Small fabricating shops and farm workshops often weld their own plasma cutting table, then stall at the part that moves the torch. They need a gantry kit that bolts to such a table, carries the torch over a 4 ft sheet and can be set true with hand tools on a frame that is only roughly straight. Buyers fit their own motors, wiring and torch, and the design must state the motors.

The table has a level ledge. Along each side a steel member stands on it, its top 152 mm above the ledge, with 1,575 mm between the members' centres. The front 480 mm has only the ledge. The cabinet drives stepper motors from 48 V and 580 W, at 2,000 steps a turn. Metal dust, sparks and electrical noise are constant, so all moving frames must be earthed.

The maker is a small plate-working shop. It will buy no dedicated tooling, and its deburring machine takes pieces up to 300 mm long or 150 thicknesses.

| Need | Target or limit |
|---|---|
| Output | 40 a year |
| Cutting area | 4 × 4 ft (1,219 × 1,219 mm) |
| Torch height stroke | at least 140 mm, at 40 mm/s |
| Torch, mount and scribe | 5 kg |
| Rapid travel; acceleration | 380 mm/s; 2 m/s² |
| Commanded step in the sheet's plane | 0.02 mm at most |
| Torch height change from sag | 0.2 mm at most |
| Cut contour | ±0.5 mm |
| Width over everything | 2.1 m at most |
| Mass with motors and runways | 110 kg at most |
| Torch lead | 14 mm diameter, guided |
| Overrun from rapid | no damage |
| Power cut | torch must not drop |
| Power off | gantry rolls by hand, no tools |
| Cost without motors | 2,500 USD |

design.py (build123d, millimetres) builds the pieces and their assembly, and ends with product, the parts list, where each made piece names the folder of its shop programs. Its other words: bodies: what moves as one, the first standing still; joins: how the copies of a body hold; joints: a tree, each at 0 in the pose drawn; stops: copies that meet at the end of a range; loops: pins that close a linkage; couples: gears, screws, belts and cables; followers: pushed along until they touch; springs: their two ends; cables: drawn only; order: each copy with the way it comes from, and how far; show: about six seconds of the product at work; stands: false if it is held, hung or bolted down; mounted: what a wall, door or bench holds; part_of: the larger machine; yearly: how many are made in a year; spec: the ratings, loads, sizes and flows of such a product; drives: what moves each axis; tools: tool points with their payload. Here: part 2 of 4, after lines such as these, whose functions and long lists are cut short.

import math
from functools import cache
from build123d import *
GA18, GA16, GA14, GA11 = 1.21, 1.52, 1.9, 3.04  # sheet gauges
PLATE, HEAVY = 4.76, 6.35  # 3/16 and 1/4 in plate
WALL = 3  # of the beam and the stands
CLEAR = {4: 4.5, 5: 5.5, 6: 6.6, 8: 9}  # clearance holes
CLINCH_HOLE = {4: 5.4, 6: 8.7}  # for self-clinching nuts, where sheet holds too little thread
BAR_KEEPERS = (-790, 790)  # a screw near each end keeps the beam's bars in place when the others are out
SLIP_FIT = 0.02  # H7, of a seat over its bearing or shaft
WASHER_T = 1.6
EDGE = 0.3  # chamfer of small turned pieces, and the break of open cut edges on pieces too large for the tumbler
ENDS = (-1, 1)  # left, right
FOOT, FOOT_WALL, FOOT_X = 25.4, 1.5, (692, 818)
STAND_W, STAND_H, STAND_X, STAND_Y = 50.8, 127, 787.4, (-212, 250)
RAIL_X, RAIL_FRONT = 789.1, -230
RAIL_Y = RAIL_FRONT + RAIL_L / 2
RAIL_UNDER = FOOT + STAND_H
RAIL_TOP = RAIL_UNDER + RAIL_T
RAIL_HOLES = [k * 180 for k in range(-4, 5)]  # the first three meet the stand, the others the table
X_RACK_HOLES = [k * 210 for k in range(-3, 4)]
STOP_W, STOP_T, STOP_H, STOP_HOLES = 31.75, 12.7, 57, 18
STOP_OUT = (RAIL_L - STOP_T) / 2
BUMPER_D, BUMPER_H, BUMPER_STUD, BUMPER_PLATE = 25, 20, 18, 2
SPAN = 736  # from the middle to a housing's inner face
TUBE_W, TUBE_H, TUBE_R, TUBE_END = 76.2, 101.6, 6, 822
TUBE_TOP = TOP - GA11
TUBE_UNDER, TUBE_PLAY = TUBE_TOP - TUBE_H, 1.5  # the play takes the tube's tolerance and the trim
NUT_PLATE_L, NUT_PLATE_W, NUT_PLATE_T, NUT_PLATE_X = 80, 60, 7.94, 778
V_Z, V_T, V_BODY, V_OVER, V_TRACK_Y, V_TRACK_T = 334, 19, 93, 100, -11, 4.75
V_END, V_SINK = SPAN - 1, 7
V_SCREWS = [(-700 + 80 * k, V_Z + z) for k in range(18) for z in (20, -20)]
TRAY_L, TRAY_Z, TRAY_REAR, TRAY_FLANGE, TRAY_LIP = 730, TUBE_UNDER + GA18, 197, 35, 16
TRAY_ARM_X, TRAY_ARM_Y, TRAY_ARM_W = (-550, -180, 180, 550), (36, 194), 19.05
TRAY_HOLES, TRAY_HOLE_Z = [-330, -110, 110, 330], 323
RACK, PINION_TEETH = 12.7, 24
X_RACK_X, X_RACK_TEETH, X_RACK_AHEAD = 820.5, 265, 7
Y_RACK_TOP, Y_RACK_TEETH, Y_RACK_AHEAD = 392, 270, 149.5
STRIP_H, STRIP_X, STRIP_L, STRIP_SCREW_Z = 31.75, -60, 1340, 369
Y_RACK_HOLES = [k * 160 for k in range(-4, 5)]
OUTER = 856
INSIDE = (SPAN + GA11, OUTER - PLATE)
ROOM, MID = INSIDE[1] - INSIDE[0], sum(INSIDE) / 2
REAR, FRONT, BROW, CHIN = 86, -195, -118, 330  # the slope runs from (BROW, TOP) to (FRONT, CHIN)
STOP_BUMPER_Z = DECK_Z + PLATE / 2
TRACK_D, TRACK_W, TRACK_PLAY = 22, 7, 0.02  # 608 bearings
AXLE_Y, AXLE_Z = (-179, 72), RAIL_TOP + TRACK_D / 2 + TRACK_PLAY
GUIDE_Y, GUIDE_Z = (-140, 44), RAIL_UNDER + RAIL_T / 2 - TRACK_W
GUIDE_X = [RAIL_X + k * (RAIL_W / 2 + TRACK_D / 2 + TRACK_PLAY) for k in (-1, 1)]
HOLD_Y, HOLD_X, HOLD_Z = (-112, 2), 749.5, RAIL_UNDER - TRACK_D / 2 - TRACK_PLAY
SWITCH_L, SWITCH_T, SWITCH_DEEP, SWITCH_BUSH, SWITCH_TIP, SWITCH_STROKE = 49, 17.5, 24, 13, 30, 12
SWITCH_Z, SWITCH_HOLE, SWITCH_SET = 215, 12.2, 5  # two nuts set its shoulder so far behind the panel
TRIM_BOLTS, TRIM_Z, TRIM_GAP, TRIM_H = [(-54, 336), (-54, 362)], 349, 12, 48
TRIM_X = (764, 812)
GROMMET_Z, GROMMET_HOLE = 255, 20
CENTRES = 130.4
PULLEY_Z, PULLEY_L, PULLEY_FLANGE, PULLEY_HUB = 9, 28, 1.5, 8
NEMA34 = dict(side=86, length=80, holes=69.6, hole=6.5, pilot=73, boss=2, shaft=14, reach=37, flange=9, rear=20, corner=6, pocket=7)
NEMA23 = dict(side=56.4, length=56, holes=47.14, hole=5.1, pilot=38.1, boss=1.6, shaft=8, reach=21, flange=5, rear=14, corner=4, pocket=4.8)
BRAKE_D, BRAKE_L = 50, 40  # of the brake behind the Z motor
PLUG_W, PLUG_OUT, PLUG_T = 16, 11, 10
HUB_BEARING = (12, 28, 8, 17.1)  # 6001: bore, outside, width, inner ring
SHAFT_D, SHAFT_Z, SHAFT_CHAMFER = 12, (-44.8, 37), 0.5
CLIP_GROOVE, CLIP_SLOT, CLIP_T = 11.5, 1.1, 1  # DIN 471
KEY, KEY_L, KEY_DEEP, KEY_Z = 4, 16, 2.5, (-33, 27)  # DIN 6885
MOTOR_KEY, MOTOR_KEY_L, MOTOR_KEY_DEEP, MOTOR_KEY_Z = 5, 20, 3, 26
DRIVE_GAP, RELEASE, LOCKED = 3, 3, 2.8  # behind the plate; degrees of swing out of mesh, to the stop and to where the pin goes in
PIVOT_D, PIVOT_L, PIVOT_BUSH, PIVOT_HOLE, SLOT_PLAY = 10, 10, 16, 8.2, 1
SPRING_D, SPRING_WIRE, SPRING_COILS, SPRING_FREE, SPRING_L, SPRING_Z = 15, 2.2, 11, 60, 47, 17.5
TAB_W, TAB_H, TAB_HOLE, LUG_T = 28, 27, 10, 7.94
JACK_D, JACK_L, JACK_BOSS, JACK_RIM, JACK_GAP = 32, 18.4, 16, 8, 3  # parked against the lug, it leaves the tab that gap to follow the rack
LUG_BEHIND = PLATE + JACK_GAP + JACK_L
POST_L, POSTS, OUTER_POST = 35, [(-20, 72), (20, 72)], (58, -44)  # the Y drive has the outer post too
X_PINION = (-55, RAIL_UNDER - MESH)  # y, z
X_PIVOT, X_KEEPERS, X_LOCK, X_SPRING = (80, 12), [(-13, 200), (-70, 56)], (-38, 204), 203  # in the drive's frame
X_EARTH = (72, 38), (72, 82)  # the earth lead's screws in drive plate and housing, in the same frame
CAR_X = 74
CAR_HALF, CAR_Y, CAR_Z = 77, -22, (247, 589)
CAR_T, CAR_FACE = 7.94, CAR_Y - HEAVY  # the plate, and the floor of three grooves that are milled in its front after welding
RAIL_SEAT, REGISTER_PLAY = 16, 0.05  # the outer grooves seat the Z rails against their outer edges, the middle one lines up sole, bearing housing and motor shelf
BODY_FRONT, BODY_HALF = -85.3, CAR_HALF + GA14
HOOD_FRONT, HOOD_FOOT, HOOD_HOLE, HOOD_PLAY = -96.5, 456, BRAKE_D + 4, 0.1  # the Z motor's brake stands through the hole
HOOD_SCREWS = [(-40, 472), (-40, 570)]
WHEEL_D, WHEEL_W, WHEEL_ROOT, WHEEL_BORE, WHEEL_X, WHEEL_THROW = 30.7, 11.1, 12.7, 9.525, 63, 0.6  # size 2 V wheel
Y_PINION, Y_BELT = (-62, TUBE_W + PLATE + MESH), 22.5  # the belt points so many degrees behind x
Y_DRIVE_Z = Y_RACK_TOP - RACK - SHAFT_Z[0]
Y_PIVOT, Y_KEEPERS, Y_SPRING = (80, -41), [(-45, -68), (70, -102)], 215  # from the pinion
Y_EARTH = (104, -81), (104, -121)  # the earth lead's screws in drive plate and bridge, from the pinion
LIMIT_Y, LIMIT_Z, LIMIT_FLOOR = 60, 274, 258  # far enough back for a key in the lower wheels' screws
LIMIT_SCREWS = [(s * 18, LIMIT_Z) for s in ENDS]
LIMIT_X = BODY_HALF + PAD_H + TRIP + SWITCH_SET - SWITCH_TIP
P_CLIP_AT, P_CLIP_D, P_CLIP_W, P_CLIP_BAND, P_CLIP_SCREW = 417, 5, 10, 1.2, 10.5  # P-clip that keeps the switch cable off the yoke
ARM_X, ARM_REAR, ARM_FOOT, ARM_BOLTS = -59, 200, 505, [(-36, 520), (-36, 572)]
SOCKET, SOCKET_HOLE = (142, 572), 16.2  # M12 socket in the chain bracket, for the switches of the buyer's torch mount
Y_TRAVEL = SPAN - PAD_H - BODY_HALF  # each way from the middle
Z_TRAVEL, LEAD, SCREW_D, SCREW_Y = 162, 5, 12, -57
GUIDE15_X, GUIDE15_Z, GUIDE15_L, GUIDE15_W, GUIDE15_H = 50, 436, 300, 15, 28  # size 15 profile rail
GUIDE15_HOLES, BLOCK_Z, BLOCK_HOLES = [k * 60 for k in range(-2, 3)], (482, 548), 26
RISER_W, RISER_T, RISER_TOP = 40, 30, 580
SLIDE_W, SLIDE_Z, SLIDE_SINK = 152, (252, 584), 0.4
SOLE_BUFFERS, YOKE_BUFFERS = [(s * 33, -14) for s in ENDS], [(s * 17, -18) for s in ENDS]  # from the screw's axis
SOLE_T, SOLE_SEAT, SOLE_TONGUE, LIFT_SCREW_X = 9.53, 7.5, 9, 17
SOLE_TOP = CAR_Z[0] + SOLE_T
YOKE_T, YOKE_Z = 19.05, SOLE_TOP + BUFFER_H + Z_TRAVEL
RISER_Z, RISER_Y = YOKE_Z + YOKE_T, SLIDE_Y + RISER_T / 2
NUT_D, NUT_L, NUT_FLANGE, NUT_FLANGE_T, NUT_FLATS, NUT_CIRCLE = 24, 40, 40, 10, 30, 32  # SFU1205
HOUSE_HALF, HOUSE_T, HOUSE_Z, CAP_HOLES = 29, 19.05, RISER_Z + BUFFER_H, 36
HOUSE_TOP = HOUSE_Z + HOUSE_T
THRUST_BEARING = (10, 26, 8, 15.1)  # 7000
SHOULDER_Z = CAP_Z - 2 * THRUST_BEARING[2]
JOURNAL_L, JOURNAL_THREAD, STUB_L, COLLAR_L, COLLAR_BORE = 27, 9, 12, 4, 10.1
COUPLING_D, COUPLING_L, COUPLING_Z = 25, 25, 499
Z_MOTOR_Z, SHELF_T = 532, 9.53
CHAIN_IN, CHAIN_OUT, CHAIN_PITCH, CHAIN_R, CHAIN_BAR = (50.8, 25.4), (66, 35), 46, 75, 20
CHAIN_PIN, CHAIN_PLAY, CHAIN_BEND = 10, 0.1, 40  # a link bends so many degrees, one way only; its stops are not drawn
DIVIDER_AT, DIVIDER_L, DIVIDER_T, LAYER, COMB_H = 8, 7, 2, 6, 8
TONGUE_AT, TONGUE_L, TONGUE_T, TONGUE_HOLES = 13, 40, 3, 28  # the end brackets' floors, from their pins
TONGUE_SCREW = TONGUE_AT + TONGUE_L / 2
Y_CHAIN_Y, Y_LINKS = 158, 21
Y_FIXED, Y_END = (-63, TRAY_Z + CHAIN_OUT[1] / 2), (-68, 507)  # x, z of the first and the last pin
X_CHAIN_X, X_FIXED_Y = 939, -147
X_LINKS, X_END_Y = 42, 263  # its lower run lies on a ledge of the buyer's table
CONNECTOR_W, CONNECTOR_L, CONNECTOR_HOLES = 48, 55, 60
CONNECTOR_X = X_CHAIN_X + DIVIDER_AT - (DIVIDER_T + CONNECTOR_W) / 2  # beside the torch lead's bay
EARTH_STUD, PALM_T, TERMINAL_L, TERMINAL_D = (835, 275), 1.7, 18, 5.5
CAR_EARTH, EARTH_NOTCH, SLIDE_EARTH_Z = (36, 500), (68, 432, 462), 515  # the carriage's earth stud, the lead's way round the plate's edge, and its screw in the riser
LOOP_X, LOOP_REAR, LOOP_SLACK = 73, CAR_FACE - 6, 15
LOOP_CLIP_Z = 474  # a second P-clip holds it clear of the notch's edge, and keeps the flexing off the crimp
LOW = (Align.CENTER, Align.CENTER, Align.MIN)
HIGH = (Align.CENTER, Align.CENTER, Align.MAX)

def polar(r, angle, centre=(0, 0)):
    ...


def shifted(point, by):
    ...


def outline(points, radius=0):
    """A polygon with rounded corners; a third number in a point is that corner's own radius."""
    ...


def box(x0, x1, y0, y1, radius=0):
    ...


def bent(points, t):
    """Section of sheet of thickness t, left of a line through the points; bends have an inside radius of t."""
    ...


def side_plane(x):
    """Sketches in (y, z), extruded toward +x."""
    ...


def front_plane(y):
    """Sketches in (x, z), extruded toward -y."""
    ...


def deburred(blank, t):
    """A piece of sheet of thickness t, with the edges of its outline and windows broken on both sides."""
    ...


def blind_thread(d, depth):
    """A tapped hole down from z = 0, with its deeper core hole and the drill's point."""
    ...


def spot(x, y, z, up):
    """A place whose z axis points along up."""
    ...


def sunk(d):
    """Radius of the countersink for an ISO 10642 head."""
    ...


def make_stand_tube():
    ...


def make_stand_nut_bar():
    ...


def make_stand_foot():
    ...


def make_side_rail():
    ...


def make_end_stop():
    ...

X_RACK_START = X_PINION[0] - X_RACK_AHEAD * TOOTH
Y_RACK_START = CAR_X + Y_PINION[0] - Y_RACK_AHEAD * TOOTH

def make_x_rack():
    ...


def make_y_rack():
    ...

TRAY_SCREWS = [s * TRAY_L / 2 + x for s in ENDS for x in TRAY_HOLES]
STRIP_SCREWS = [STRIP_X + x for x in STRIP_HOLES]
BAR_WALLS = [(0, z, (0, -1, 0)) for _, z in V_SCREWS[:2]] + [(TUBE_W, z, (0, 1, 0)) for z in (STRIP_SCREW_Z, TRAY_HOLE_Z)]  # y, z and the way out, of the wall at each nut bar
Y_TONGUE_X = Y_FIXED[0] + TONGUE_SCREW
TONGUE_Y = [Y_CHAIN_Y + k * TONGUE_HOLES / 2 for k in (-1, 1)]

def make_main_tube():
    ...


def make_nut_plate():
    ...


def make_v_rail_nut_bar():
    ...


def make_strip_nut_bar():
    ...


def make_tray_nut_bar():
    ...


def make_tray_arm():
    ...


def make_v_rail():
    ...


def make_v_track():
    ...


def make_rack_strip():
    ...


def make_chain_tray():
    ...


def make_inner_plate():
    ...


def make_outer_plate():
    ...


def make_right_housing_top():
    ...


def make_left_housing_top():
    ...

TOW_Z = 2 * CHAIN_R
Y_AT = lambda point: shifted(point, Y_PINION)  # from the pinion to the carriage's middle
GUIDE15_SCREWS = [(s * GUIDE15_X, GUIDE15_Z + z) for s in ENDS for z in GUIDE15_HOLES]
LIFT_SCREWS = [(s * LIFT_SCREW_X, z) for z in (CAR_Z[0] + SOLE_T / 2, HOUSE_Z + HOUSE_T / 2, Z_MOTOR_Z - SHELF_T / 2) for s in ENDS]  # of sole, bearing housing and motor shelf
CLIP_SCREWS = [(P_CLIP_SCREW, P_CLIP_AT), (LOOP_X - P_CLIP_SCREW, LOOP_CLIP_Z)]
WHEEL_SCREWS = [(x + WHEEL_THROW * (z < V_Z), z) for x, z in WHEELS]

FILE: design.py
CAR_FOOT = CAR_Z[0] - 3
GROOVES = [(0, 2 * HOUSE_HALF + REGISTER_PLAY)] + [(s * (GUIDE15_X - (RAIL_SEAT - GUIDE15_W) / 2), RAIL_SEAT) for s in ENDS]  # middle and width


def carriage_blank():
    with BuildPart() as blank:
        with BuildSketch(Plane.XZ):
            add(outline([(-CAR_HALF, CAR_FOOT, 2), (CAR_HALF, CAR_FOOT, 2), (CAR_HALF, CAR_Z[1]), (-CAR_HALF, CAR_Z[1])]))
            add(box(-32, 32, 284, 405, 8), mode=Mode.SUBTRACT)
            add(box(-8, 8, 262, 300, 6), mode=Mode.SUBTRACT)  # the switch cable leaves here
            add(box(-32, 32, 430, 462, 8), mode=Mode.SUBTRACT)  # and enters here
            add(box(-11, 11, 497, 523, 6), mode=Mode.SUBTRACT)  # reaches the coupling's screws
            add(box(-PLUG_W / 2 - 2, PLUG_W / 2 + 2, CAR_Z[1] - 20, CAR_Z[1] + 10, 3), mode=Mode.SUBTRACT)  # the Z motor's plug
            add(box(EARTH_NOTCH[0], CAR_HALF + 10, *EARTH_NOTCH[1:], 4), mode=Mode.SUBTRACT)
            for points, d in ((GUIDE15_SCREWS + CLIP_SCREWS, 4), (LIMIT_SCREWS, 5), (WHEEL_SCREWS + ARM_BOLTS + [CAR_EARTH], 6), (LIFT_SCREWS, CLEAR[5])):
                with Locations(*points):
                    Circle(d / 2, mode=Mode.SUBTRACT)
        extrude(amount=CAR_T)
    return blank.part


def make_carriage_plate():
    with BuildPart() as plate:
        add(deburred(carriage_blank(), CAR_T))
        with BuildSketch(Plane.XY.offset(CAR_FOOT)):
            for x, width in GROOVES:
                half = [(width / 2, -HEAVY), (width / 2, EDGE - CAR_T), (width / 2 + EDGE, -CAR_T)]
                add(outline([(x + u, y) for u, y in half] + [(x - u, y) for u, y in half[::-1]]))
        extrude(amount=CAR_Z[1] - CAR_FOOT, mode=Mode.SUBTRACT)
        foot = plate.edges().filter_by(Axis.X).group_by(Axis.Z)[0]
        chamfer(foot.filter_by_position(Axis.Y, -HEAVY - EDGE, -HEAVY + EDGE), EDGE)  # where the grooves run out
    return plate.part


def z_side_blank():
    with BuildPart() as side:
        with BuildSketch(Plane.YZ):
            add(box(BODY_FRONT, CAR_Y, CAR_Z[0], CAR_Z[1] - 3, 1))
            with Locations(*HOOD_SCREWS):
                Circle(CLINCH_HOLE[4] / 2, mode=Mode.SUBTRACT)
        extrude(amount=GA14 / 2, both=True)
    return side.part


def make_z_side():
    return deburred(z_side_blank(), GA14)


def make_bridge():
    (lug, pivot_y), half = Y_AT((Y_SPRING, Y_PIVOT[1])), TAB_W / 2 + 6
    rear = pivot_y + LUG_BEHIND + LUG_T + 6
    with BuildPart() as bridge:
        with BuildSketch():
            add(outline([(-CAR_HALF, CAR_Y, 0), (CAR_HALF, CAR_Y, 0), (lug + half, 58), (lug + half, rear), (lug - half, rear), (104, 86), (-20, 86), (-45, 62),
                         (-121, 58), (-121, 30)], 6))
            add(box(-76, -12, 6, 42, 8), mode=Mode.SUBTRACT)
            add(outline([(36, 2), (70, 2), (128, 58), (42, 58)], 8), mode=Mode.SUBTRACT)
            with Locations(Y_AT(Y_EARTH[1])):
                Circle(5 / 2, mode=Mode.SUBTRACT)
            with Locations(*map(Y_AT, (Y_PIVOT, *Y_KEEPERS))):
                Circle(PIVOT_HOLE / 2, mode=Mode.SUBTRACT)
        extrude(amount=PLATE)
    return bridge.part


HOOD_HALF, HOOD_TOP = BODY_HALF + HOOD_PLAY + GA16, CAR_Z[1] + GA16


def make_hood():
    knee = HOOD_TOP - 2 * GA16  # where the top's bend starts
    with BuildPart() as hood:
        sides = bent([(-HOOD_HALF, CAR_Y), (-HOOD_HALF, HOOD_FRONT), (HOOD_HALF, HOOD_FRONT), (HOOD_HALF, CAR_Y)], GA16)
        extrude(Plane.XY.offset(HOOD_FOOT) * sides, amount=knee - GA16 - HOOD_FOOT)
        lid = bent([(CAR_Y, HOOD_TOP), (HOOD_FRONT, HOOD_TOP), (HOOD_FRONT, knee - 2 * GA16)], GA16)
        extrude(Plane.YZ * lid, amount=HOOD_HALF - 2 * GA16, both=True)
        with BuildSketch(Plane.XY.offset(CAR_Z[1])):  # the top reaches over the sides
            add(box(-HOOD_HALF, HOOD_HALF, HOOD_FRONT + 3 * GA16, CAR_Y))
        extrude(amount=GA16)
        with BuildSketch(side_plane(-HOOD_HALF), side_plane(HOOD_HALF - GA16)):
            add(box(HOOD_FRONT + 3 * GA16, CAR_Y, HOOD_FOOT, CAR_Z[1] - 0.5))
        extrude(amount=GA16)
        with Locations((0, SCREW_Y, HOOD_TOP)):
            Hole(HOOD_HOLE / 2, GA16)
        with Locations(*[spot(0, y, z, (1, 0, 0)) for y, z in HOOD_SCREWS]):
            Hole(CLEAR[4] / 2)
    return hood.part


ARM_Z = Y_END[1] - CHAIN_OUT[1] / 2


def make_chain_bracket():
    y0, y1 = (Y_CHAIN_Y + k * CHAIN_OUT[0] / 2 for k in (-1, 1))
    near, top, knee = CAR_Y + 3 * PLATE, HOOD_TOP, ARM_Z + 2 * PLATE
    with BuildPart() as bracket:
        with BuildSketch(side_plane(ARM_X)):
            add(outline([(near, ARM_FOOT, 0), (near, top, 0), (ARM_REAR - 24, top), (ARM_REAR, top - 12), (ARM_REAR, ARM_FOOT), (y1, knee, 0), (y0, knee, 0), (y0 - 24, ARM_FOOT)], 5))
            add(box(16, y0 - 3, 526, 554, 6), mode=Mode.SUBTRACT)
            add(box(y0 + 7, y1 - 7, ARM_Z + 15, ARM_Z + 39, 5), mode=Mode.SUBTRACT)  # the way into the chain, for the cables and the torch lead
            with Locations(SOCKET):
                Circle(SOCKET_HOLE / 2, mode=Mode.SUBTRACT)
            for a, b, z in ((34, 71, 577), (81, 118, 577), (142, 184, 550)):  # slots to tie the torch lead to
                add(box(a, b, z - 5, z + 5, 4.9), mode=Mode.SUBTRACT)
        extrude(amount=PLATE)
        extrude(Plane.XY.offset(ARM_FOOT) * bent([(ARM_X, near), (ARM_X, CAR_Y), (ARM_BOLTS[0][0] + 10, CAR_Y)], PLATE), amount=top - ARM_FOOT)
        extrude(front_plane(y1) * bent([(Y_END[0] + TONGUE_AT - CAR_X, ARM_Z - PLATE), (ARM_X + PLATE, ARM_Z - PLATE), (ARM_X + PLATE, knee)], PLATE), amount=y1 - y0)
        with Locations(*[spot(x, CAR_Y + PLATE, z, (0, 1, 0)) for x, z in ARM_BOLTS]):
            Hole(CLEAR[6] / 2, PLATE)
        with Locations(*[(Y_END[0] + TONGUE_SCREW - CAR_X, y, ARM_Z) for y in TONGUE_Y]):
            Hole(CLEAR[5] / 2, PLATE)
    return bracket.part


def make_limit_bracket():
    floor, half, neck = LIMIT_FLOOR, LIMIT_X + GA11, 28
    with BuildPart() as bracket:
        ears = bent([(-half, LIMIT_Z + 11), (-half, floor), (half, floor), (half, LIMIT_Z + 11)], GA11)
        extrude(front_plane(LIMIT_Y) * ears, amount=16, both=True)
        extrude(Plane.YZ * bent([(CAR_Y, LIMIT_Z + 9), (CAR_Y, floor), (LIMIT_Y, floor)], GA11), amount=neck, both=True)
        with Locations(spot(0, LIMIT_Y, LIMIT_Z, (1, 0, 0))):
            Hole(SWITCH_HOLE / 2)
        with BuildSketch(front_plane(CAR_Y + GA11)):
            with Locations(*LIMIT_SCREWS):
                Circle(CLEAR[5] / 2)
            add(box(-7, 7, floor + 12, LIMIT_Z + 20, 4))  # cable notch
        extrude(amount=GA11, mode=Mode.SUBTRACT)
    return bracket.part


# ================================================================ torch lift; these are drawn about the screw's axis
BACK, FORE = CAR_FACE - SCREW_Y, BODY_FRONT - SCREW_Y
NUT_SCREWS = [polar(NUT_CIRCLE / 2, a) for a in (45, 135, 225, 315)]
EDGE_THREAD, LEAD_IN = 12, 0.4
SOLE_HOLE, HOUSE_HOLE = 18, 21  # clear of the inner rings
SOLE_BORE, HOUSE_BORE, HOUSE_SEAT = TRACK_D + SLIP_FIT, THRUST_BEARING[1] + SLIP_FIT, HOUSE_TOP - SHOULDER_Z
SHELF_BORE = NEMA23["pilot"] + 0.05
LIFT_THREADS = lambda z: [spot(s * LIFT_SCREW_X, BACK, z, (0, 1, 0)) for s in ENDS]


def sole_outline():
    """Its tongue lies in the carriage plate's middle groove."""
    half = [(CAR_HALF - 0.5, FORE, 3), (CAR_HALF - 0.5, BACK - SOLE_TONGUE, 3), (HOUSE_HALF, BACK - SOLE_TONGUE, 7), (HOUSE_HALF, BACK, 0)]
    return outline(half + [(-x, y, r) for x, y, r in half[::-1]])


def make_sole_plate():
    with BuildPart() as sole:
        extrude(sole_outline(), amount=-SOLE_T)
        CounterBoreHole(SOLE_HOLE / 2, SOLE_BORE / 2, SOLE_SEAT)
        Cone(SOLE_BORE / 2, SOLE_BORE / 2 + LEAD_IN, LEAD_IN, align=HIGH, mode=Mode.SUBTRACT)
        with Locations(*SOLE_BUFFERS):
            Hole(6 / 2)
        with Locations(*LIFT_THREADS(-SOLE_T / 2)):
            add(blind_thread(5, EDGE_THREAD), mode=Mode.SUBTRACT)
    return sole.part


def house_outline():
    return outline([(-HOUSE_HALF, FORE, 3), (HOUSE_HALF, FORE, 3), (HOUSE_HALF, BACK), (-HOUSE_HALF, BACK)])


def make_motor_shelf():
    with BuildPart() as shelf:
        extrude(house_outline(), amount=-SHELF_T)
        Hole(SHELF_BORE / 2)
        chamfer(shelf.faces().sort_by(Axis.Z)[-1].inner_wires()[0].edges(), LEAD_IN)
        with GridLocations(NEMA23["holes"], NEMA23["holes"], 2, 2):  # NEMA 23
            Hole(4 / 2)
        with Locations(*LIFT_THREADS(-SHELF_T / 2)):
            add(blind_thread(5, EDGE_THREAD), mode=Mode.SUBTRACT)
    return shelf.part


CAP_SCREWS = [polar(CAP_HOLES / 2 + 3, a) for a in (90, 210, 330)]


def make_screw_bearing_housing():
    seat = HOUSE_BORE / 2
    with BuildPart() as block:
        extrude(house_outline(), amount=-HOUSE_T)
        CounterBoreHole(HOUSE_HOLE / 2, seat, HOUSE_SEAT)
        Cone(seat, seat + LEAD_IN, LEAD_IN, align=HIGH, mode=Mode.SUBTRACT)
        with Locations(*CAP_SCREWS):
            add(blind_thread(4, 8), mode=Mode.SUBTRACT)
        with Locations(*LIFT_THREADS(-HOUSE_T / 2)):
            add(blind_thread(5, EDGE_THREAD), mode=Mode.SUBTRACT)
    return block.part


def make_bearing_cap():
    with BuildPart() as cap:
        with BuildSketch():
            Circle(27)
            Circle(HOUSE_HOLE / 2, mode=Mode.SUBTRACT)
            with Locations(*CAP_SCREWS):
                Circle(CLEAR[4] / 2, mode=Mode.SUBTRACT)
        extrude(amount=GA11)
    return cap.part


YOKE_HALF, YOKE_ARM, YOKE_BOSS = GUIDE15_X + 12, RISER_Y + RISER_T / 2 - 2 - SCREW_Y, (21, 17)


def yoke_outline():
    half, arm, (side, back) = YOKE_HALF, YOKE_ARM, YOKE_BOSS
    return outline([(-half, FORE), (half, FORE), (half, arm), (side, arm, 7), (side, back), (-side, back), (-side, arm, 7), (-half, arm)], 3)


NUT_FIT = 0.03  # the bore is so much larger than the nut


def make_nut_yoke():
    with BuildPart() as yoke:
        extrude(yoke_outline(), amount=YOKE_T)
        Hole((NUT_D + NUT_FIT) / 2)
        chamfer(yoke.faces().sort_by(Axis.Z)[0].inner_wires()[0].edges(), LEAD_IN)
        with Locations(*NUT_SCREWS):
            Hole(4 / 2)
        with Locations(*YOKE_BUFFERS):
            Hole(6 / 2)
        with Locations(*[(s * GUIDE15_X, RISER_Y - SCREW_Y) for s in ENDS]):
            Hole(CLEAR[5] / 2)
    return yoke.part


BLOCK_SCREWS = [(i * BLOCK_HOLES / 2, z + j * BLOCK_HOLES / 2) for z in BLOCK_Z for i in (-1, 1) for j in (-1, 1)]
SLIDE_SCREWS = [(s * GUIDE15_X + x, z) for s in ENDS for x, z in BLOCK_SCREWS]


def make_riser():
    with BuildPart() as riser:
        Box(RISER_W, RISER_T, RISER_TOP - RISER_Z, align=LOW)
        with Locations(*[spot(x, 0, z - RISER_Z, (0, -1, 0)) for x, z in BLOCK_SCREWS]):
            Hole(CLEAR[4] / 2)
        with Locations(Rot(180, 0, 0)):
            add(blind_thread(5, EDGE_THREAD + 1), mode=Mode.SUBTRACT)
        with Locations(spot(RISER_W / 2, 0, SLIDE_EARTH_Z - RISER_Z, (1, 0, 0))):
            add(blind_thread(6, EDGE_THREAD), mode=Mode.SUBTRACT)
    return riser.part


def slide_blank():
    """Plain below the hood: the buyer drills it for the torch mount."""
    with BuildPart() as plate:
        extrude(Plane.XZ * box(-SLIDE_W / 2, SLIDE_W / 2, *SLIDE_Z, 2), amount=HEAVY)
        with Locations(*[spot(x, -HEAVY, z, (0, -1, 0)) for x, z in SLIDE_SCREWS]):
            CounterSinkHole(CLEAR[4] / 2, sunk(4) + SLIDE_SINK, counter_sink_angle=90)
    return plate.part


def make_slide_plate():
    return deburred(slide_blank(), HEAVY)


def make_screw_collar():
    with BuildPart() as collar:
        Cylinder(THRUST_BEARING[3] / 2, COLLAR_L, align=LOW)
        Hole(COLLAR_BORE / 2)
    return collar.part


# ================================================================ bought units
def ring(bore, outside, height, edge=0):
    with BuildPart() as part:
        Cylinder(outside / 2, height, align=LOW)
        if edge:
            chamfer(part.edges().filter_by(GeomType.CIRCLE), edge)
        Hole(bore / 2)
    return part.part


def make_inner_ring(bore, outside, width, shoulder):
    return ring(bore, shoulder, width)


def make_outer_ring(bore, outside, width, shoulder):
    """With its seals, which lie a little below the faces."""
    with BuildPart() as outer:
        add(ring(shoulder + 0.1, outside, width, 0.3))
        with Locations((0, 0, 0), (0, 0, width)):
            Cylinder(outside / 2 - 2.8, 0.6, mode=Mode.SUBTRACT)
    return outer.part


END_BEARING = (8, TRACK_D, TRACK_W, 12.5)  # 608


def make_track_bearing():
    with BuildPart() as bearing:
        add(ring(8, TRACK_D, TRACK_W, 0.3))
        with BuildSketch(Plane.XY, Plane.XY.offset(TRACK_W)):
            Circle(9.5)
            Circle(END_BEARING[3] / 2, mode=Mode.SUBTRACT)
        extrude(amount=0.3, both=True, mode=Mode.SUBTRACT)
    return bearing.part


def make_v_wheel():
    r, w, groove = WHEEL_D / 2, WHEEL_W / 2, WHEEL_D / 2 - WHEEL_ROOT
    half = [(WHEEL_BORE / 2, w), (7.3, w), (7.3, w - 0.4), (WHEEL_ROOT, w - 0.4), (r, groove + 0.3), (r, groove)]
    with BuildPart() as wheel:
        revolve(Plane.XZ * outline(half + [(WHEEL_ROOT, 0)] + [(x, -z) for x, z in half[::-1]]), Axis.Z)
    return wheel.part


BUSHING_HEX = V_TRACK_Y - WHEEL_W / 2 - CAR_Y


def make_wheel_bushing(throw):
    with BuildPart() as bushing:
        with BuildSketch():
            RegularPolygon(7, 6, major_radius=False)
        extrude(amount=BUSHING_HEX)
        Cylinder(WHEEL_BORE / 2 - 0.01, BUSHING_HEX + WHEEL_W - 0.3, align=LOW)
        with Locations((throw, 0)):
            Hole(3.05)
    return bushing.part


def make_motor_case(m):
    """Flange on z = 0, body below; the plug stands out toward +y."""
    with BuildPart() as case:
        Box(m["side"], m["side"], m["length"], align=HIGH)
        chamfer(case.edges().filter_by(Axis.Z), m["corner"])
        with BuildSketch(Plane.XY.offset(-m["flange"])):
            with PolarLocations(m["holes"] * math.sqrt(0.5) + 10, 4, 45):
                SlotCenterToCenter(20, 2 * m["pocket"])
        extrude(amount=-m["length"], mode=Mode.SUBTRACT)
        with BuildSketch(Plane.XY.offset(m["rear"] - m["length"]), Plane.XY.offset(-m["flange"] - 1)):  # seams of the end caps
            Rectangle(m["side"] + 1, m["side"] + 1)
            Rectangle(m["side"] - 1, m["side"] - 1, mode=Mode.SUBTRACT)
        extrude(amount=0.5, mode=Mode.SUBTRACT)
        Cylinder(m["pilot"] / 2, m["boss"], align=LOW)
        with GridLocations(m["holes"], m["holes"], 2, 2):
            Hole(m["hole"] / 2, m["flange"])
        with Locations((0, 0, m["boss"])):
            Hole(m["shaft"] / 2 + 0.1, m["boss"] + m["flange"])
    return case.part


def make_z_brake():
    """The Z motor's rear is on z = 0, the brake below it."""
    with BuildPart() as brake:
        Cylinder(BRAKE_D / 2, BRAKE_L, align=HIGH)
        chamfer(brake.edges().sort_by(Axis.Z)[0], 1)
    return brake.part


def make_motor_plug():
    with BuildPart() as plug:
        Box(PLUG_W, PLUG_OUT, PLUG_T, align=(Align.CENTER, Align.MIN, Align.CENTER))
        chamfer(plug.edges().filter_by(Axis.Y).group_by(Axis.Z)[-1], 2)  # the cut corners key it
    return plug.part


def plug_place(m):
    return Pos(0, m["side"] / 2, m["rear"] / 2 - m["length"])


def make_motor_shaft(m):
    with BuildPart() as shaft:
        with Locations((0, 0, m["reach"])):
            Cylinder(m["shaft"] / 2, m["reach"] + m["flange"] - 0.2, align=HIGH)
        chamfer(shaft.edges().sort_by(Axis.Z)[-1], 0.5)
        if m is NEMA34:
            with BuildSketch(side_plane(m["shaft"] / 2 - MOTOR_KEY_DEEP)):
                with Locations((0, MOTOR_KEY_Z)):
                    SlotOverall(MOTOR_KEY_L, MOTOR_KEY, rotation=90)
            extrude(amount=MOTOR_KEY, mode=Mode.SUBTRACT)
    return shaft.part


def make_key(width, length):
    with BuildPart() as key:
        with BuildSketch(Plane.YZ):
            SlotOverall(length, width, rotation=90)
        extrude(amount=width)
    return key.part


def make_circlip():
    inner = CLIP_GROOVE / 2
    with BuildPart() as clip:
        with BuildSketch():
            with Locations((0, 0.36)):
                Circle(inner + 1.44)
            add(box(-5, 5, -inner - 2.4, -3.5, 1.5))
            Circle(inner, mode=Mode.SUBTRACT)
            add(box(-1.65, 1.65, -12, 0), mode=Mode.SUBTRACT)
            with Locations((-3.3, -6.5), (3.3, -6.5)):
                Circle(0.85, mode=Mode.SUBTRACT)
        extrude(amount=CLIP_T)
    return clip.part


def make_pivot_bush():
    with BuildPart() as bush:
        Cylinder(11, DRIVE_GAP, align=HIGH)
        Cylinder(PIVOT_BUSH / 2 + 0.015, PLATE - 0.26, align=LOW)  # r7, a press fit
        chamfer(bush.edges().sort_by(Axis.Z)[-1], 0.4)
        Hole(PIVOT_D / 2 + 0.02)
    return bush.part


def make_shoulder_screw():
    with BuildPart() as screw:
        revolve(Plane.XZ * outline([(0, -13), (3.3, -13), (4, -12.3), (4, 0), (PIVOT_D / 2, 0), (PIVOT_D / 2, PIVOT_L), (8, PIVOT_L), (8, PIVOT_L + 6.4), (7.4, PIVOT_L + 7), (0, PIVOT_L + 7)]), Axis.Z)
        extrude(Plane.XY.offset(PIVOT_L + 7) * hexagon(5), amount=-4.2, mode=Mode.SUBTRACT)
    return screw.part


def make_cover_post():
    with BuildPart() as post:
        extrude(hexagon(8), amount=POST_L)
        Cylinder(5 / 2, 6, align=HIGH)
        with Locations((0, 0, POST_L)):
            Hole(5 / 2, 10)
    return post.part


PIN_GRIP = 2 * PLATE + DRIVE_GAP + 0.5


def make_release_pin():
    with BuildPart() as pin:
        Cylinder(3, PIN_GRIP + 7, align=HIGH)
        chamfer(pin.edges().sort_by(Axis.Z)[0], 0.9)
        Cylinder(5, 2, align=LOW)
        Cylinder(3, 10, align=LOW)
        with Locations((2.3, 0, -PIN_GRIP - 1.25)):
            Sphere(1.25)  # the detent ball
        with Locations(Pos(0, -11.75, 7)):
            Torus(11.75, 0.75)  # the pull ring, hanging down
    return pin.part


def make_buffer(d, height, stud):
    with BuildPart() as buffer:
        Cylinder(d / 2, height, align=LOW)
        fillet(buffer.edges().sort_by(Axis.Z)[-1], 1.5)
        Cylinder(6 / 2, stud, align=HIGH)
    return buffer.part


def make_x_bumper():
    """Rubber between two steel plates; the deck's edge strikes the upper one."""
    with BuildPart() as bumper:
        Cylinder(BUMPER_D / 2 - 0.3, BUMPER_H, align=LOW)
        with Locations((0, 0, 0), (0, 0, BUMPER_H - BUMPER_PLATE)):
            Cylinder(BUMPER_D / 2, BUMPER_PLATE, align=LOW)
        Cylinder(6 / 2, BUMPER_STUD, align=HIGH)
        with Locations((0, 0, BUMPER_H)):
            Hole(6 / 2, 6)
    return bumper.part


def make_switch_body():
    """Its shoulder on z = 0, the bush toward +z."""
    with BuildPart() as body:
        Box(SWITCH_L, SWITCH_T, SWITCH_DEEP, align=HIGH)
        fillet(body.edges().filter_by(Axis.Y), 2)
        Cylinder(12 / 2, SWITCH_BUSH, align=LOW)
        with Locations((0, 0, SWITCH_BUSH)):
            Hole(3.55, SWITCH_BUSH + SWITCH_STROKE)
    return body.part


def make_switch_plunger():
    with BuildPart() as plunger:
        Cylinder(3.5, SWITCH_TIP, align=LOW)
        fillet(plunger.edges().sort_by(Axis.Z)[-1], 1.5)
    return plunger.part


def make_grommet():
    with BuildPart() as grommet:
        Cylinder(12.5, 2, align=LOW)
        fillet(grommet.edges().sort_by(Axis.Z)[-1], 1)
        with Locations((0, 0, -GA11)):
            Cone(GROMMET_HOLE / 2 - 0.5, GROMMET_HOLE / 2 + 1, 2, align=HIGH)  # the lip that snaps through
        Cylinder(GROMMET_HOLE / 2, GA11, align=HIGH)
        Hole(7.5)
    return grommet.part


def make_cable_clip():
    """Its lower leg on z = 0, the cable along y."""
    r, end = P_CLIP_D / 2 + P_CLIP_BAND, P_CLIP_SCREW + P_CLIP_W / 2
    with BuildPart() as clip:
        with BuildSketch(Plane.XZ):
            with Locations((0, r)):
                Circle(r)
            add(box(0, end, 0, 2 * P_CLIP_BAND))
            with Locations((0, r)):
                Circle(P_CLIP_D / 2, mode=Mode.SUBTRACT)
        extrude(amount=P_CLIP_W / 2, both=True)
        fillet(clip.edges().filter_by(Axis.Z).group_by(Axis.X)[-1], 0.4 * P_CLIP_W)
        with Locations((P_CLIP_SCREW, 0)):
            Hole(2.2)
    return clip.part


def make_earth_terminal(d=6):
    """Its palm on z = 0; the wire leaves toward +x."""
    with BuildPart() as lug:
        with BuildSketch():
            Circle(5)
            add(outline([(0, -5), (5, -5), (TERMINAL_L - 7, -2), (TERMINAL_L - 7, 2), (5, 5), (0, 5)]))
            Circle(d / 2 + 0.2, mode=Mode.SUBTRACT)
        extrude(amount=PALM_T)
        with Locations(spot(TERMINAL_L, 0, TERMINAL_D / 2 + 0.1, (1, 0, 0))):
            Cylinder(TERMINAL_D / 2, 8, align=HIGH)
            Hole(1.9, 6)
    return lug.part


def guide15_section(play):
    w, n, h = GUIDE15_W / 2 + play, 5.5 + play, 15 + play
    half = [(w, -play), (w, 6.75), (n, 8.7), (n, 10.2), (w, 12), (w, h - 0.75), (w - 0.75, h)]
    return outline(half + [(-x, y) for x, y in half[::-1]])


def make_z_rail():
    with BuildPart() as rail:
        extrude(Plane.YZ * guide15_section(0), amount=GUIDE15_L / 2, both=True)
        with Locations(*[(x, 0, 15) for x in GUIDE15_HOLES]):
            CounterBoreHole(CLEAR[4] / 2, 3.75, 5.3)
    return rail.part


def make_z_block():
    with BuildPart() as block:
        extrude(Plane.YZ * box(-17, 17, 4.3, GUIDE15_H), amount=39.4 / 2, both=True)
        extrude(Plane.YZ * box(-16.5, 16.5, 4.3, GUIDE15_H - 1.2, 1), amount=61.4 / 2, both=True)  # end caps and wipers
        extrude(Plane.YZ * guide15_section(0.05), amount=35, both=True, mode=Mode.SUBTRACT)
        with Locations((0, 0, GUIDE15_H)), GridLocations(BLOCK_HOLES, BLOCK_HOLES, 2, 2):
            Hole(4 / 2, 5)
    return block.part


THREAD_L = SHOULDER_Z - SOLE_TOP


def make_ball_screw():
    """Its upper shoulder on z = 0; the ball thread is drawn plain."""
    with BuildPart() as screw:
        Cylinder(SCREW_D / 2, THREAD_L, align=HIGH)
        Cylinder((END_BEARING[0] + 0.006) / 2, THREAD_L + TRACK_W + 1, align=HIGH)  # k5, a press fit
        Cylinder(THRUST_BEARING[0] / 2, JOURNAL_L, align=LOW)
        Cylinder(NEMA23["shaft"] / 2, JOURNAL_L + STUB_L, align=LOW)
        ends = screw.edges().filter_by(GeomType.CIRCLE).sort_by(Axis.Z)
        chamfer([ends[0], ends[-1]], 0.5)
    return screw.part


def make_ball_nut():
    with BuildPart() as nut:
        Cylinder(NUT_FLANGE / 2, NUT_FLANGE_T, align=HIGH)
        Box(NUT_FLANGE, NUT_FLATS, NUT_FLANGE_T, align=HIGH, mode=Mode.INTERSECT)
        with Locations(*NUT_SCREWS):
            Hole(CLEAR[4] / 2)
        Cylinder(NUT_D / 2, NUT_L - NUT_FLANGE_T, align=LOW)
        chamfer(nut.edges().sort_by(Axis.Z)[-1], 0.8)
        Hole(SCREW_D / 2 + 0.2)
    return nut.part


def make_coupling():
    with BuildPart() as coupling:
        add(ring(NEMA23["shaft"], COUPLING_D, COUPLING_L, 0.5))
        with BuildSketch(Plane.XY.offset(8), Plane.XY.offset(COUPLING_L - 9)):  # gaps between the hubs and the spider
            Circle(COUPLING_D)
            Circle(COUPLING_D / 2 - 2, mode=Mode.SUBTRACT)
        extrude(amount=1, mode=Mode.SUBTRACT)
        with Locations(*[spot(7.5, COUPLING_D / 2, z, (0, 1, 0)) for z in (4, COUPLING_L - 4)]):  # the clamp screws' heads lie in these
            Hole(2.8, 7)
    return coupling.part


def chain_cheeks(outer, length):
    """A pair of cheeks about a pin at the origin, reaching toward +x: the outer ones have the holes, the inner ones the pins."""
    inside, split, outside, r = CHAIN_IN[0] / 2, (CHAIN_IN[0] + CHAIN_OUT[0]) / 4, CHAIN_OUT[0] / 2, CHAIN_OUT[1] / 2
    near, far = (split + CHAIN_PLAY, outside) if outer else (inside, split - CHAIN_PLAY)
    with BuildPart() as cheeks:
        with BuildSketch(front_plane(far)):
            Circle(r)
            add(box(0, length, -r, r))
            if outer:
                Circle((CHAIN_PIN + CHAIN_PLAY) / 2, mode=Mode.SUBTRACT)
        extrude(amount=far - near)
        extrude(front_plane(outside) * box(r + 2, length, -r, r), amount=outside - inside)
        if not outer:
            with BuildSketch(front_plane(outside)):
                Circle(CHAIN_PIN / 2)
            extrude(amount=outside - inside)
        mirror(about=Plane.XZ)
    return cheeks.part


def make_chain_link():
    """Its holes at the origin, its pins a pitch along x."""
    with BuildPart() as link:
        reach = CHAIN_PITCH - CHAIN_OUT[1] / 2 - 2
        add([chain_cheeks(True, reach), Pos(CHAIN_PITCH) * Rot(0, 0, 180) * chain_cheeks(False, reach)])
        with Locations(*[(CHAIN_PITCH / 2, 0, k * (CHAIN_IN[1] + CHAIN_OUT[1] - 1) / 4) for k in (-1, 1)]):
            Box(CHAIN_BAR, CHAIN_IN[0] + 2, (CHAIN_OUT[1] - CHAIN_IN[1] - 1) / 2)
        with BuildSketch(side_plane(CHAIN_PITCH / 2)):
            with Locations((DIVIDER_AT, 0)):
                Rectangle(DIVIDER_T, CHAIN_IN[1])
            add(box(-CHAIN_IN[0] / 2, DIVIDER_AT, -DIVIDER_T / 2, DIVIDER_T / 2))
        extrude(amount=DIVIDER_L / 2, both=True)
    return link.part


def make_chain_end(moving):
    floor = -CHAIN_OUT[1] / 2
    with BuildPart() as end:
        add(chain_cheeks(moving, TONGUE_AT + TONGUE_L))
        with Locations((TONGUE_SCREW, 0, floor)):
            Box(TONGUE_L, CHAIN_IN[0] + 2, TONGUE_T, align=LOW)
        with Locations((TONGUE_AT + TONGUE_L - 2, 0, floor)):  # the comb that the cables are tied to
            Box(4, CHAIN_IN[0] + 2, COMB_H, align=LOW)
        with Locations((TONGUE_AT + TONGUE_L - 6, 0, floor + COMB_H)), GridLocations(0, 9.5, 1, 5):
            Box(10, 5, 2.5, align=HIGH)
        with Locations(*[(TONGUE_SCREW, k * TONGUE_HOLES / 2, floor + TONGUE_T) for k in (-1, 1)]):
            Hole(CLEAR[5] / 2, TONGUE_T)
    return end.part


def make_connector():
    """The cables enter at y = 0; the controller's plug goes into the keyed mouth at the front. Two M5 screws hold its foot to the table."""
    w, h = CONNECTOR_W, CHAIN_OUT[1]
    with BuildPart() as connector:
        extrude(Plane.XZ * box(-w / 2, w / 2, 0, h, 4), amount=CONNECTOR_L)
        with BuildSketch():
            with Locations((0, -CONNECTOR_L / 2)):
                SlotCenterToCenter(CONNECTOR_HOLES, 14)
                with GridLocations(CONNECTOR_HOLES, 0, 2, 1):
                    Circle(CLEAR[5] / 2, mode=Mode.SUBTRACT)
        extrude(amount=4)
        mouth = outline([(3 - w / 2, 5), (w / 2 - 3, 5), (w / 2 - 3, h - 11), (w / 2 - 9, h - 5), (3 - w / 2, h - 5)], 1.5)
        extrude(front_plane(-CONNECTOR_L) * mouth, amount=-12, mode=Mode.SUBTRACT)
        with BuildSketch(front_plane(12 - CONNECTOR_L)):
            with Locations((-4, h / 2)), GridLocations(4, 5, 8, 4):
                Circle(0.8)
            with Locations((w / 2 - 8, h / 2)):  # the earth contact
                Circle(2)
        extrude(amount=8)
    return connector.part


def make_torch_socket():
    """Its flange on z = 0; the plug comes from +z."""
    with BuildPart() as socket:
        Cylinder(10, 4, align=LOW)
        Cylinder(16 / 2, 15, align=HIGH)
        with BuildSketch(Plane.XY.offset(4)):
            Circle(12 / 2)
            Circle(4.2, mode=Mode.SUBTRACT)
            add(box(-0.45, 0.45, 3.2, 5))  # the keyway
            with PolarLocations(2.75, 4, 45):
                Circle(0.5)
        extrude(amount=-9, mode=Mode.SUBTRACT)
    return socket.part


# ================================================================ fasteners
def hexagon(af):
    with BuildSketch() as shape:
        RegularPolygon(af / 2, 6, major_radius=False)
    return shape.sketch


def screw(d, length, head, key=0):
    """The shank points to -z; head is the outline of what stands on it."""
    tip, top = min(0.12 * d, 0.6), head[-1][1]
    with BuildPart() as part:
        revolve(Plane.XZ * outline([(0, -length), (d / 2 - tip, -length), (d / 2, tip - length), *head, (0, top)]), Axis.Z)
        if key:
            extrude(Plane.XY.offset(top) * hexagon(key), amount=-0.45 * d, mode=Mode.SUBTRACT)
    return part.part


def make_cap_screw(d, length):  # ISO 4762
    r, key = {4: (3.5, 3), 5: (4.25, 4), 6: (5, 5), 8: (6.5, 6)}[d]
    return screw(d, length, [(d / 2, 0), (r, 0), (r, 0.9 * d), (0.9 * r, d)], key)


def make_button_screw(d, length, flange=0):  # ISO 7380
    r, key = {4: (3.8, 2.5), 5: (4.75, 3), 6: (5.25, 4), 8: (7, 5)}[d]
    k = 0.55 * d
    return screw(d, length, [(d / 2, 0), (flange or r, 0), (flange or r, 0.15 * k), (0.9 * r, 0.42 * k), (0.72 * r, 0.76 * k), (0.48 * r, k)], key)


def make_sunk_screw(d, length):  # ISO 10642
    return screw(d, length, [(d / 2, -0.62 * d), (1.12 * d, 0)], {4: 2.5, 6: 4}[d])


def make_set_screw(d, length):  # ISO 4026
    return screw(d, length, [(d / 2, 0)], d / 2)


def hex_head(af, height):
    r = af / math.sqrt(3)
    with BuildPart() as head:
        extrude(hexagon(af), amount=height)
        revolve(Plane.XZ * outline([(0, 0), (r + 0.1, 0), (r + 0.1, height - 0.07 * af), (af / 2 - 0.2, height), (0, height)]), Axis.Z, mode=Mode.INTERSECT)
    return head.part


def make_hex_bolt(d, length):  # ISO 4017, DIN 931
    with BuildPart() as bolt:
        add(screw(d, length, [(d / 2, 0)]))
        add(hex_head(*{6: (10, 4), 8: (13, 5.3)}[d]))
    return bolt.part


def make_nut(d, af, height):
    with BuildPart() as nut:
        add(hex_head(af, height))
        Hole(d / 2)
    return nut.part


def flange_head(d, height):
    af, across, edge = {6: (10, 14.2, 1.1), 8: (13, 17.9, 1.2)}[d]
    with BuildPart() as head:
        add(hex_head(af, height))
        Cylinder(across / 2, edge, align=LOW)
        with Locations((0, 0, edge)):
            Cone(across / 2, af / 2, 0.22 * (across - af), align=LOW)
    return head.part


def make_flange_bolt(d, length):  # DIN 6921
    with BuildPart() as bolt:
        add(screw(d, length, [(d / 2, 0)]))
        add(flange_head(d, 1.1 * d))
    return bolt.part


def make_flange_nut(d):  # DIN 6923; the teeth under the flange are not drawn
    with BuildPart() as nut:
        add(flange_head(d, d))
        Hole(d / 2)
    return nut.part

def make_weld_nut():  # DIN 928, M8
    with BuildPart() as nut:
        Box(14, 14, 6.5, align=LOW)
        chamfer(nut.edges().filter_by(Axis.Z), 1)
        Hole(8 / 2)
    return nut.part


def make_jack_nut():  # DIN 466, M8
    with BuildPart() as nut:
        with Locations((0, 0, JACK_L)):
            Cylinder(JACK_D / 2, JACK_RIM, align=HIGH)
        chamfer(nut.edges().filter_by(GeomType.CIRCLE), 0.5)
        Cylinder(JACK_BOSS / 2, JACK_L, align=LOW)
        Hole(8 / 2)
    return nut.part


def make_lock_nut(d):  # ISO 7040
    af, height, ring_h = {5: (8, 4.7, 1.5)}[d]
    with BuildPart() as nut:
        add(hex_head(af, height))
        with Locations((0, 0, height)):
            Cone(0.47 * af, 0.4 * af, ring_h, align=LOW)
        Hole(d / 2)
    return nut.part


def make_clinch_nut(d):
    across, height = {4: (7.9, 2), 6: (11, 4)}[d]
    with BuildPart() as nut:
        Cylinder(across / 2, height, align=LOW)
        Cylinder(CLINCH_HOLE[d] / 2, 0.9, align=HIGH)
        Hole(d / 2)
    return nut.part


# ================================================================ where the copies stand
UP, DOWN, FRONTWARD, REARWARD = (0, 0, 1), (0, 0, -1), (0, -1, 0), (0, 1, 0)
OUT = lambda s: (s, 0, 0)
IN = lambda s: (-s, 0, 0)
TURN = lambda s: Rot(0, 0, 90 - 90 * s)  # a right-hand piece turned round for the left end
FLIP = lambda s: Rot(0, 90 - 90 * s, 0)  # or turned over
CAR = Pos(CAR_X, 0, 0)
LIFT = Pos(CAR_X, SCREW_Y, 0)

# the left, the right and the Y drive
Y_FRAME = CAR * Pos(*Y_PINION, Y_DRIVE_Z)
DRIVES = [Plane((s * (OUTER + DRIVE_GAP), *X_PINION), x_dir=(0, s, 0), z_dir=OUT(s)).location for s in ENDS] + [Y_FRAME * Rot(0, 0, Y_BELT - 90)]
MOTORS = [d * Pos(0, CENTRES) for d in DRIVES]
PIVOTS = [d * Pos(s * X_PIVOT[0], X_PIVOT[1]) for d, s in zip(DRIVES, ENDS)] + [Y_FRAME * Pos(*Y_PIVOT)]
KEEPERS = [d * Pos(s * x, y) for d, s in zip(DRIVES, ENDS) for x, y in X_KEEPERS] + [Y_FRAME * Pos(*keeper) for keeper in Y_KEEPERS]
SUPPORTS = [place for k, pivot in enumerate(PIVOTS) for place in (pivot, *KEEPERS[2 * k:2 * k + 2])]
COVER_POSTS = [d * Pos(*post, PLATE) for d in DRIVES for post in POSTS] + [DRIVES[2] * Pos(*OUTER_POST, PLATE)]
SEATS = [Plane((s * (OUTER + DRIVE_GAP + SPRING_Z), *shifted((X_PIVOT[0], X_SPRING), X_PINION)), x_dir=(0, 0, -s), z_dir=FRONTWARD).location for s in ENDS]
SEATS += [Y_FRAME * Plane((Y_SPRING, Y_PIVOT[1], SPRING_Z), x_dir=(1, 0, 0), z_dir=FRONTWARD).location]  # where each spring presses its tab
# the earth terminals on the drive plates, and those on the housings and the bridge
DRIVE_EARTHS, FRAME_EARTHS = ([d * Pos(s * ends[k][0], ends[k][1], z) * TURN(s) for d, s, ends in zip((*DRIVES[:2], Y_FRAME), (*ENDS, 1), (X_EARTH, X_EARTH, Y_EARTH))]
                              for k, z in enumerate((PLATE, -DRIVE_GAP)))
ON_KEY = lambda z, top, length: spot(top + length, 0, z, (1, 0, 0))  # a set screw that bears on a key
KEY_TOP, MOTOR_KEY_TOP = SHAFT_D / 2 - KEY_DEEP + KEY, NEMA34["shaft"] / 2 - MOTOR_KEY_DEEP + MOTOR_KEY
PULLEY_SCREW_Z = PULLEY_Z + PULLEY_L - PULLEY_HUB / 2

BEHIND_WALL = lambda x, y, z, way: Plane((x, y, z), x_dir=(1, 0, 0), z_dir=way).location  # a nut bar in the beam
AXLES = [spot(s * INSIDE[0], y, AXLE_Z, OUT(s)) for s in ENDS for y in AXLE_Y]
GUIDES = [Pos(s * x, y, GUIDE_Z) for s in ENDS for x in GUIDE_X for y in GUIDE_Y]
INNER_GUIDES, OUTER_GUIDES = GUIDES[0:2] + GUIDES[4:6], GUIDES[2:4] + GUIDES[6:8]
HOLDS = [spot(s * HOLD_X, y, HOLD_Z, OUT(s)) for s in ENDS for y in HOLD_Y]
STOPS = [Pos(s * MID, RAIL_Y + k * STOP_OUT, RAIL_TOP) * TURN(-k) for s in ENDS for k in (-1, 1)]
TRIMS = [(spot(s * x, y, TRIM_Z, way), gap) for s in ENDS for x, y, way, gap in [(TRIM_X[0], 0, FRONTWARD, TRIM_GAP + GA11)] + [(x, TUBE_W, REARWARD, REAR - TUBE_W) for x in TRIM_X]]
SWITCHES = [Plane((s * MID, y, SWITCH_Z), x_dir=(1, 0, 0), z_dir=way).location for s in ENDS for y, way in ((FRONT + GA11, FRONTWARD), (REAR - GA11, REARWARD))]
SWITCHES += [Plane((CAR_X + s * LIMIT_X, LIMIT_Y, LIMIT_Z), x_dir=(0, 1, 0), z_dir=OUT(s)).location for s in ENDS]
Z_RAIL = lambda s, z: Plane((CAR_X + s * GUIDE15_X, CAR_FACE, z), x_dir=UP, z_dir=FRONTWARD).location
Z_MOTOR = LIFT * Pos(0, 0, Z_MOTOR_Z) * Rot(0, 180, 0)
P_CLIPS = [CAR * Plane(at, x_dir=side, z_dir=way).location for at, side, way in (((0, CAR_FACE, P_CLIP_AT), (1, 0, 0), FRONTWARD), ((LOOP_X, CAR_Y, LOOP_CLIP_Z), (-1, 0, 0), REARWARD))]
EARTH = Plane((EARTH_STUD[0], REAR, EARTH_STUD[1]), x_dir=(1, 0, 0), z_dir=REARWARD).location
CAR_STUD = CAR * Plane((CAR_EARTH[0], CAR_Y, CAR_EARTH[1]), x_dir=UP, z_dir=REARWARD).location
SLIDE_STUD = CAR * Plane((GUIDE15_X + RISER_W / 2, RISER_Y, SLIDE_EARTH_Z), x_dir=DOWN, z_dir=(1, 0, 0)).location
TERMINALS = [EARTH, EARTH * Pos(0, 0, PALM_T) * Rot(0, 0, 180), CAR_STUD, CAR_STUD * Pos(0, 0, PALM_T) * Rot(0, 0, 90), SLIDE_STUD]  # the lead that comes, then the one that goes on
TORCH_SOCKET = CAR * Plane((ARM_X, *SOCKET), x_dir=REARWARD, z_dir=(-1, 0, 0)).location
CONNECTOR_Y = X_FIXED_Y - TONGUE_AT - TONGUE_L
X_RANGE = [RAIL_Y - STOP_OUT + STOP_T / 2 + BUMPER_H - FRONT, RAIL_Y + STOP_OUT - STOP_T / 2 - BUMPER_H - REAR]
Y_RANGE = [-Y_TRAVEL - CAR_X, Y_TRAVEL - CAR_X]


# Each chain in a frame of its own, where it lies in the xz plane with its loop toward -x.
CHAINS = {
    "X": dict(frame=Pos(X_CHAIN_X, 0) * Rot(0, 0, -90), way=-1, links=X_LINKS, fixed=(-X_FIXED_Y, CHAIN_OUT[1] / 2), end=(-X_END_Y, TOW_Z + CHAIN_OUT[1] / 2)),
    "Y": dict(frame=Pos(0, Y_CHAIN_Y), way=1, links=Y_LINKS, fixed=Y_FIXED, end=Y_END),
}


def on_chain(s, fixed, centre, rise):
    """The point s along a chain that lies flat, turns up round the centre and runs on straight."""
    flat, loop = fixed[0] - centre[0], CHAIN_R * math.radians(180 - rise)
    if s < flat:
        return fixed[0] - s, fixed[1]
    if s < flat + loop:
        return polar(CHAIN_R, 270 - math.degrees((s - flat) / CHAIN_R), centre)
    return polar(s - flat - loop, rise, polar(CHAIN_R, 90 + rise, centre))


@cache
def chain_pins(axis, travel=0):
    """Each pin's x and z, and the slope of the link behind it, with the axis at that travel."""
    chain = CHAINS[axis]
    fixed, end = chain["fixed"], shifted(chain["end"], (chain["way"] * travel, 0))
    centre = (fixed[0] + end[0] + math.pi * CHAIN_R - chain["links"] * CHAIN_PITCH) / 2, fixed[1] + CHAIN_R
    for _ in range(8):  # the loop rolls until the last pin meets the moving end
        rise = math.degrees(math.atan2(end[1] - centre[1], end[0] - centre[0]) - math.asin(CHAIN_R / math.dist(centre, end)))
        pins, s = [fixed], 0
        for _ in range(chain["links"]):
            for _ in range(5):
                s += CHAIN_PITCH - math.dist(on_chain(s, fixed, centre, rise), pins[-1])
            pins.append(on_chain(s, fixed, centre, rise))
        centre = shifted(centre, ((end[0] - pins[-1][0]) / 2, 0))
    slopes = [math.degrees(math.atan2(abs(b[1] - a[1]), b[0] - a[0])) for a, b in zip(pins, pins[1:])]
    return [(*pin, slope) for pin, slope in zip(pins, slopes + [0])]


PINS = {axis: [chain["frame"] * Pos(x, 0, z) * Rot(0, -slope, 0) for x, z, slope in chain_pins(axis)] for axis, chain in CHAINS.items()}


def each(places, piece, offset=Location()):
    return [place * offset * piece for place in places]


def lift(z):
    return Pos(0, 0, z)


if __name__ == "__main__":
    track_bearing, hub_inner, hub_outer = make_track_bearing(), make_inner_ring(*HUB_BEARING), make_outer_ring(*HUB_BEARING)
    m5_nut, m6_nut, m8_nut = make_lock_nut(5), make_nut(6, 10, 5.2), make_nut(8, 13, 6.8)
    m8_washer, switch_nut = ring(8.4, 16, WASHER_T), make_nut(12, 15, 2.5)
    m4_button, m5_button, m6_bolt = make_button_screw(4, 8), make_button_screw(5, 8), make_hex_bolt(6, 12)
    m4_set, m5_cap, shoulder_screw, plug = make_set_screw(4, 5), make_cap_screw(5, 16), make_shoulder_screw(), make_motor_plug()
    weld_nut, terminal, lock_washer, long_m6_bolt = make_weld_nut(), make_earth_terminal(), ring(6.1, 11.8, WASHER_T), make_hex_bolt(6, 16)
    rail_screw, chain_link, chain_screw = make_sunk_screw(6, 25), make_chain_link(), make_button_screw(5, 14)
    clinch_nut, small_clinch_nut, small_terminal = make_clinch_nut(6), make_clinch_nut(4), make_earth_terminal(5)
    assembly = Compound(children=[
        # table side
        *each([Pos(s * STAND_X, 0, FOOT + STAND_H / 2) for s in ENDS], make_stand_tube()),  # Stand tube
        *each([Pos(s * sum(FOOT_X) / 2, y, FOOT / 2) for s in ENDS for y in (STAND_Y[0] + FOOT / 2, STAND_Y[1] - FOOT / 2)], make_stand_foot()),  # Stand foot
        *each([Plane((s * STAND_X, RAIL_Y, RAIL_UNDER - WALL), x_dir=REARWARD, z_dir=DOWN).location for s in ENDS], make_stand_nut_bar()),  # Stand nut bar
        *each([Pos(s * RAIL_X, RAIL_Y, RAIL_TOP) * TURN(s) for s in ENDS], make_side_rail()),  # Side rail
        *each([Pos(s * STAND_X, RAIL_Y + y, RAIL_TOP) for s in ENDS for y in RAIL_HOLES[:3]], rail_screw),  # Side rail screw
        *each([Plane((s * X_RACK_X, X_RACK_START, RAIL_UNDER), x_dir=REARWARD, z_dir=DOWN).location for s in ENDS], make_x_rack()),  # X rack
        *each([Pos(s * X_RACK_X, RAIL_Y + y, RAIL_TOP) for s in ENDS for y in X_RACK_HOLES], make_sunk_screw(4, 18)),  # X rack screw
        *each(STOPS, make_end_stop()),  # End stop
        *each([p * Pos(k * STOP_HOLES / 2, 0, STOP_H) for p in STOPS for k in (-1, 1)], make_cap_screw(6, 65)),  # Stop screw
        *each(STOPS, make_x_bumper(), spot(0, STOP_T / 2, STOP_BUMPER_Z - RAIL_TOP, REARWARD)),  # X bumper
        *each([Pos(s * STAND_X, RAIL_Y + y, RAIL_TOP) for s in ENDS for y in RAIL_HOLES[3:]], rail_screw),  # Table screw
        Pos(CONNECTOR_X, CONNECTOR_Y) * make_connector(),  # Connector-1
        # beam
        lift(TUBE_TOP) * make_main_tube(),  # Main tube-1
        *each([Pos(s * NUT_PLATE_X, TUBE_W / 2, TUBE_TOP - WALL - NUT_PLATE_T) for s in ENDS], make_nut_plate()),  # Nut plate
        *each([Pos(x, sum(TRAY_ARM_Y) / 2, TUBE_UNDER) for x in TRAY_ARM_X], make_tray_arm()),  # Tray arm
        *each([BEHIND_WALL(0, WALL, z, REARWARD) for _, z in V_SCREWS[:2]], make_v_rail_nut_bar()),  # V rail nut bar
        BEHIND_WALL(0, TUBE_W - WALL, STRIP_SCREW_Z, FRONTWARD) * make_strip_nut_bar(),  # Strip nut bar-1
        BEHIND_WALL(0, TUBE_W - WALL, TRAY_HOLE_Z, FRONTWARD) * make_tray_nut_bar(),  # Tray nut bar-1
        *each([spot(x, *wall) for wall in BAR_WALLS for x in BAR_KEEPERS], make_sunk_screw(4, 10)),  # Nut bar screw, thread lock
        lift(V_Z) * make_v_rail(),  # V rail-1
        *each([lift(V_Z) * FLIP(s) for s in ENDS], make_v_track()),  # V rail track
        *each([spot(x, V_SINK - V_T, z, FRONTWARD) for x, z in V_SCREWS], make_cap_screw(5, 25)),  # V rail screw
        Pos(STRIP_X, TUBE_W, Y_RACK_TOP) * make_rack_strip(),  # Rack strip-1
        Plane((Y_RACK_START, TUBE_W + PLATE, Y_RACK_TOP - RACK / 2), x_dir=(1, 0, 0), z_dir=REARWARD).location * make_y_rack(),  # Y rack-1
        *each([spot(STRIP_X + x, TUBE_W, Y_RACK_TOP - RACK / 2, FRONTWARD) for x in Y_RACK_HOLES], make_sunk_screw(4, 10)),  # Y rack screw
        *each([spot(x, TUBE_W + PLATE, STRIP_SCREW_Z, REARWARD) for x in STRIP_SCREWS], make_button_screw(5, 16)),  # Strip screw
        *each([Pos(s * TRAY_L / 2, 0, TRAY_Z) for s in ENDS], make_chain_tray()),  # Chain tray
        *each([spot(x, TUBE_W + GA18, TRAY_HOLE_Z, REARWARD) for x in TRAY_SCREWS], make_button_screw(5, 12)),  # Tray screw, thread lock
        *each([Pos(Y_TONGUE_X, y, TRAY_Z + TONGUE_T) for y in TONGUE_Y], chain_screw),  # Chain anchor screw
        *each([spot(Y_TONGUE_X, y, TRAY_Z - GA18, DOWN) for y in TONGUE_Y], m5_nut),  # Chain anchor nut
        # cable chains: the table's, then the beam's
        *each([pins[0] * Rot(0, 180, 0) for pins in PINS.values()], make_chain_end(False)),  # Chain fixed end
        *each(PINS["X"][:-1], chain_link),  # X chain link
        *each(PINS["Y"][:-1], chain_link),  # Y chain link
        *each([pins[-1] for pins in PINS.values()], make_chain_end(True)),  # Chain moving end
        # end housings
        *each([Pos(s * (SPAN + GA11 / 2) - GA11 / 2, 0) for s in ENDS], make_inner_plate()),  # Inner plate
        *each([Pos(s * (OUTER - PLATE / 2) - PLATE / 2, 0) for s in ENDS], make_outer_plate()),  # Outer plate
        Pos(-MID, 0) * make_left_housing_top(),  # Left housing top-1
        Pos(MID, 0) * make_right_housing_top(),  # Right housing top-1
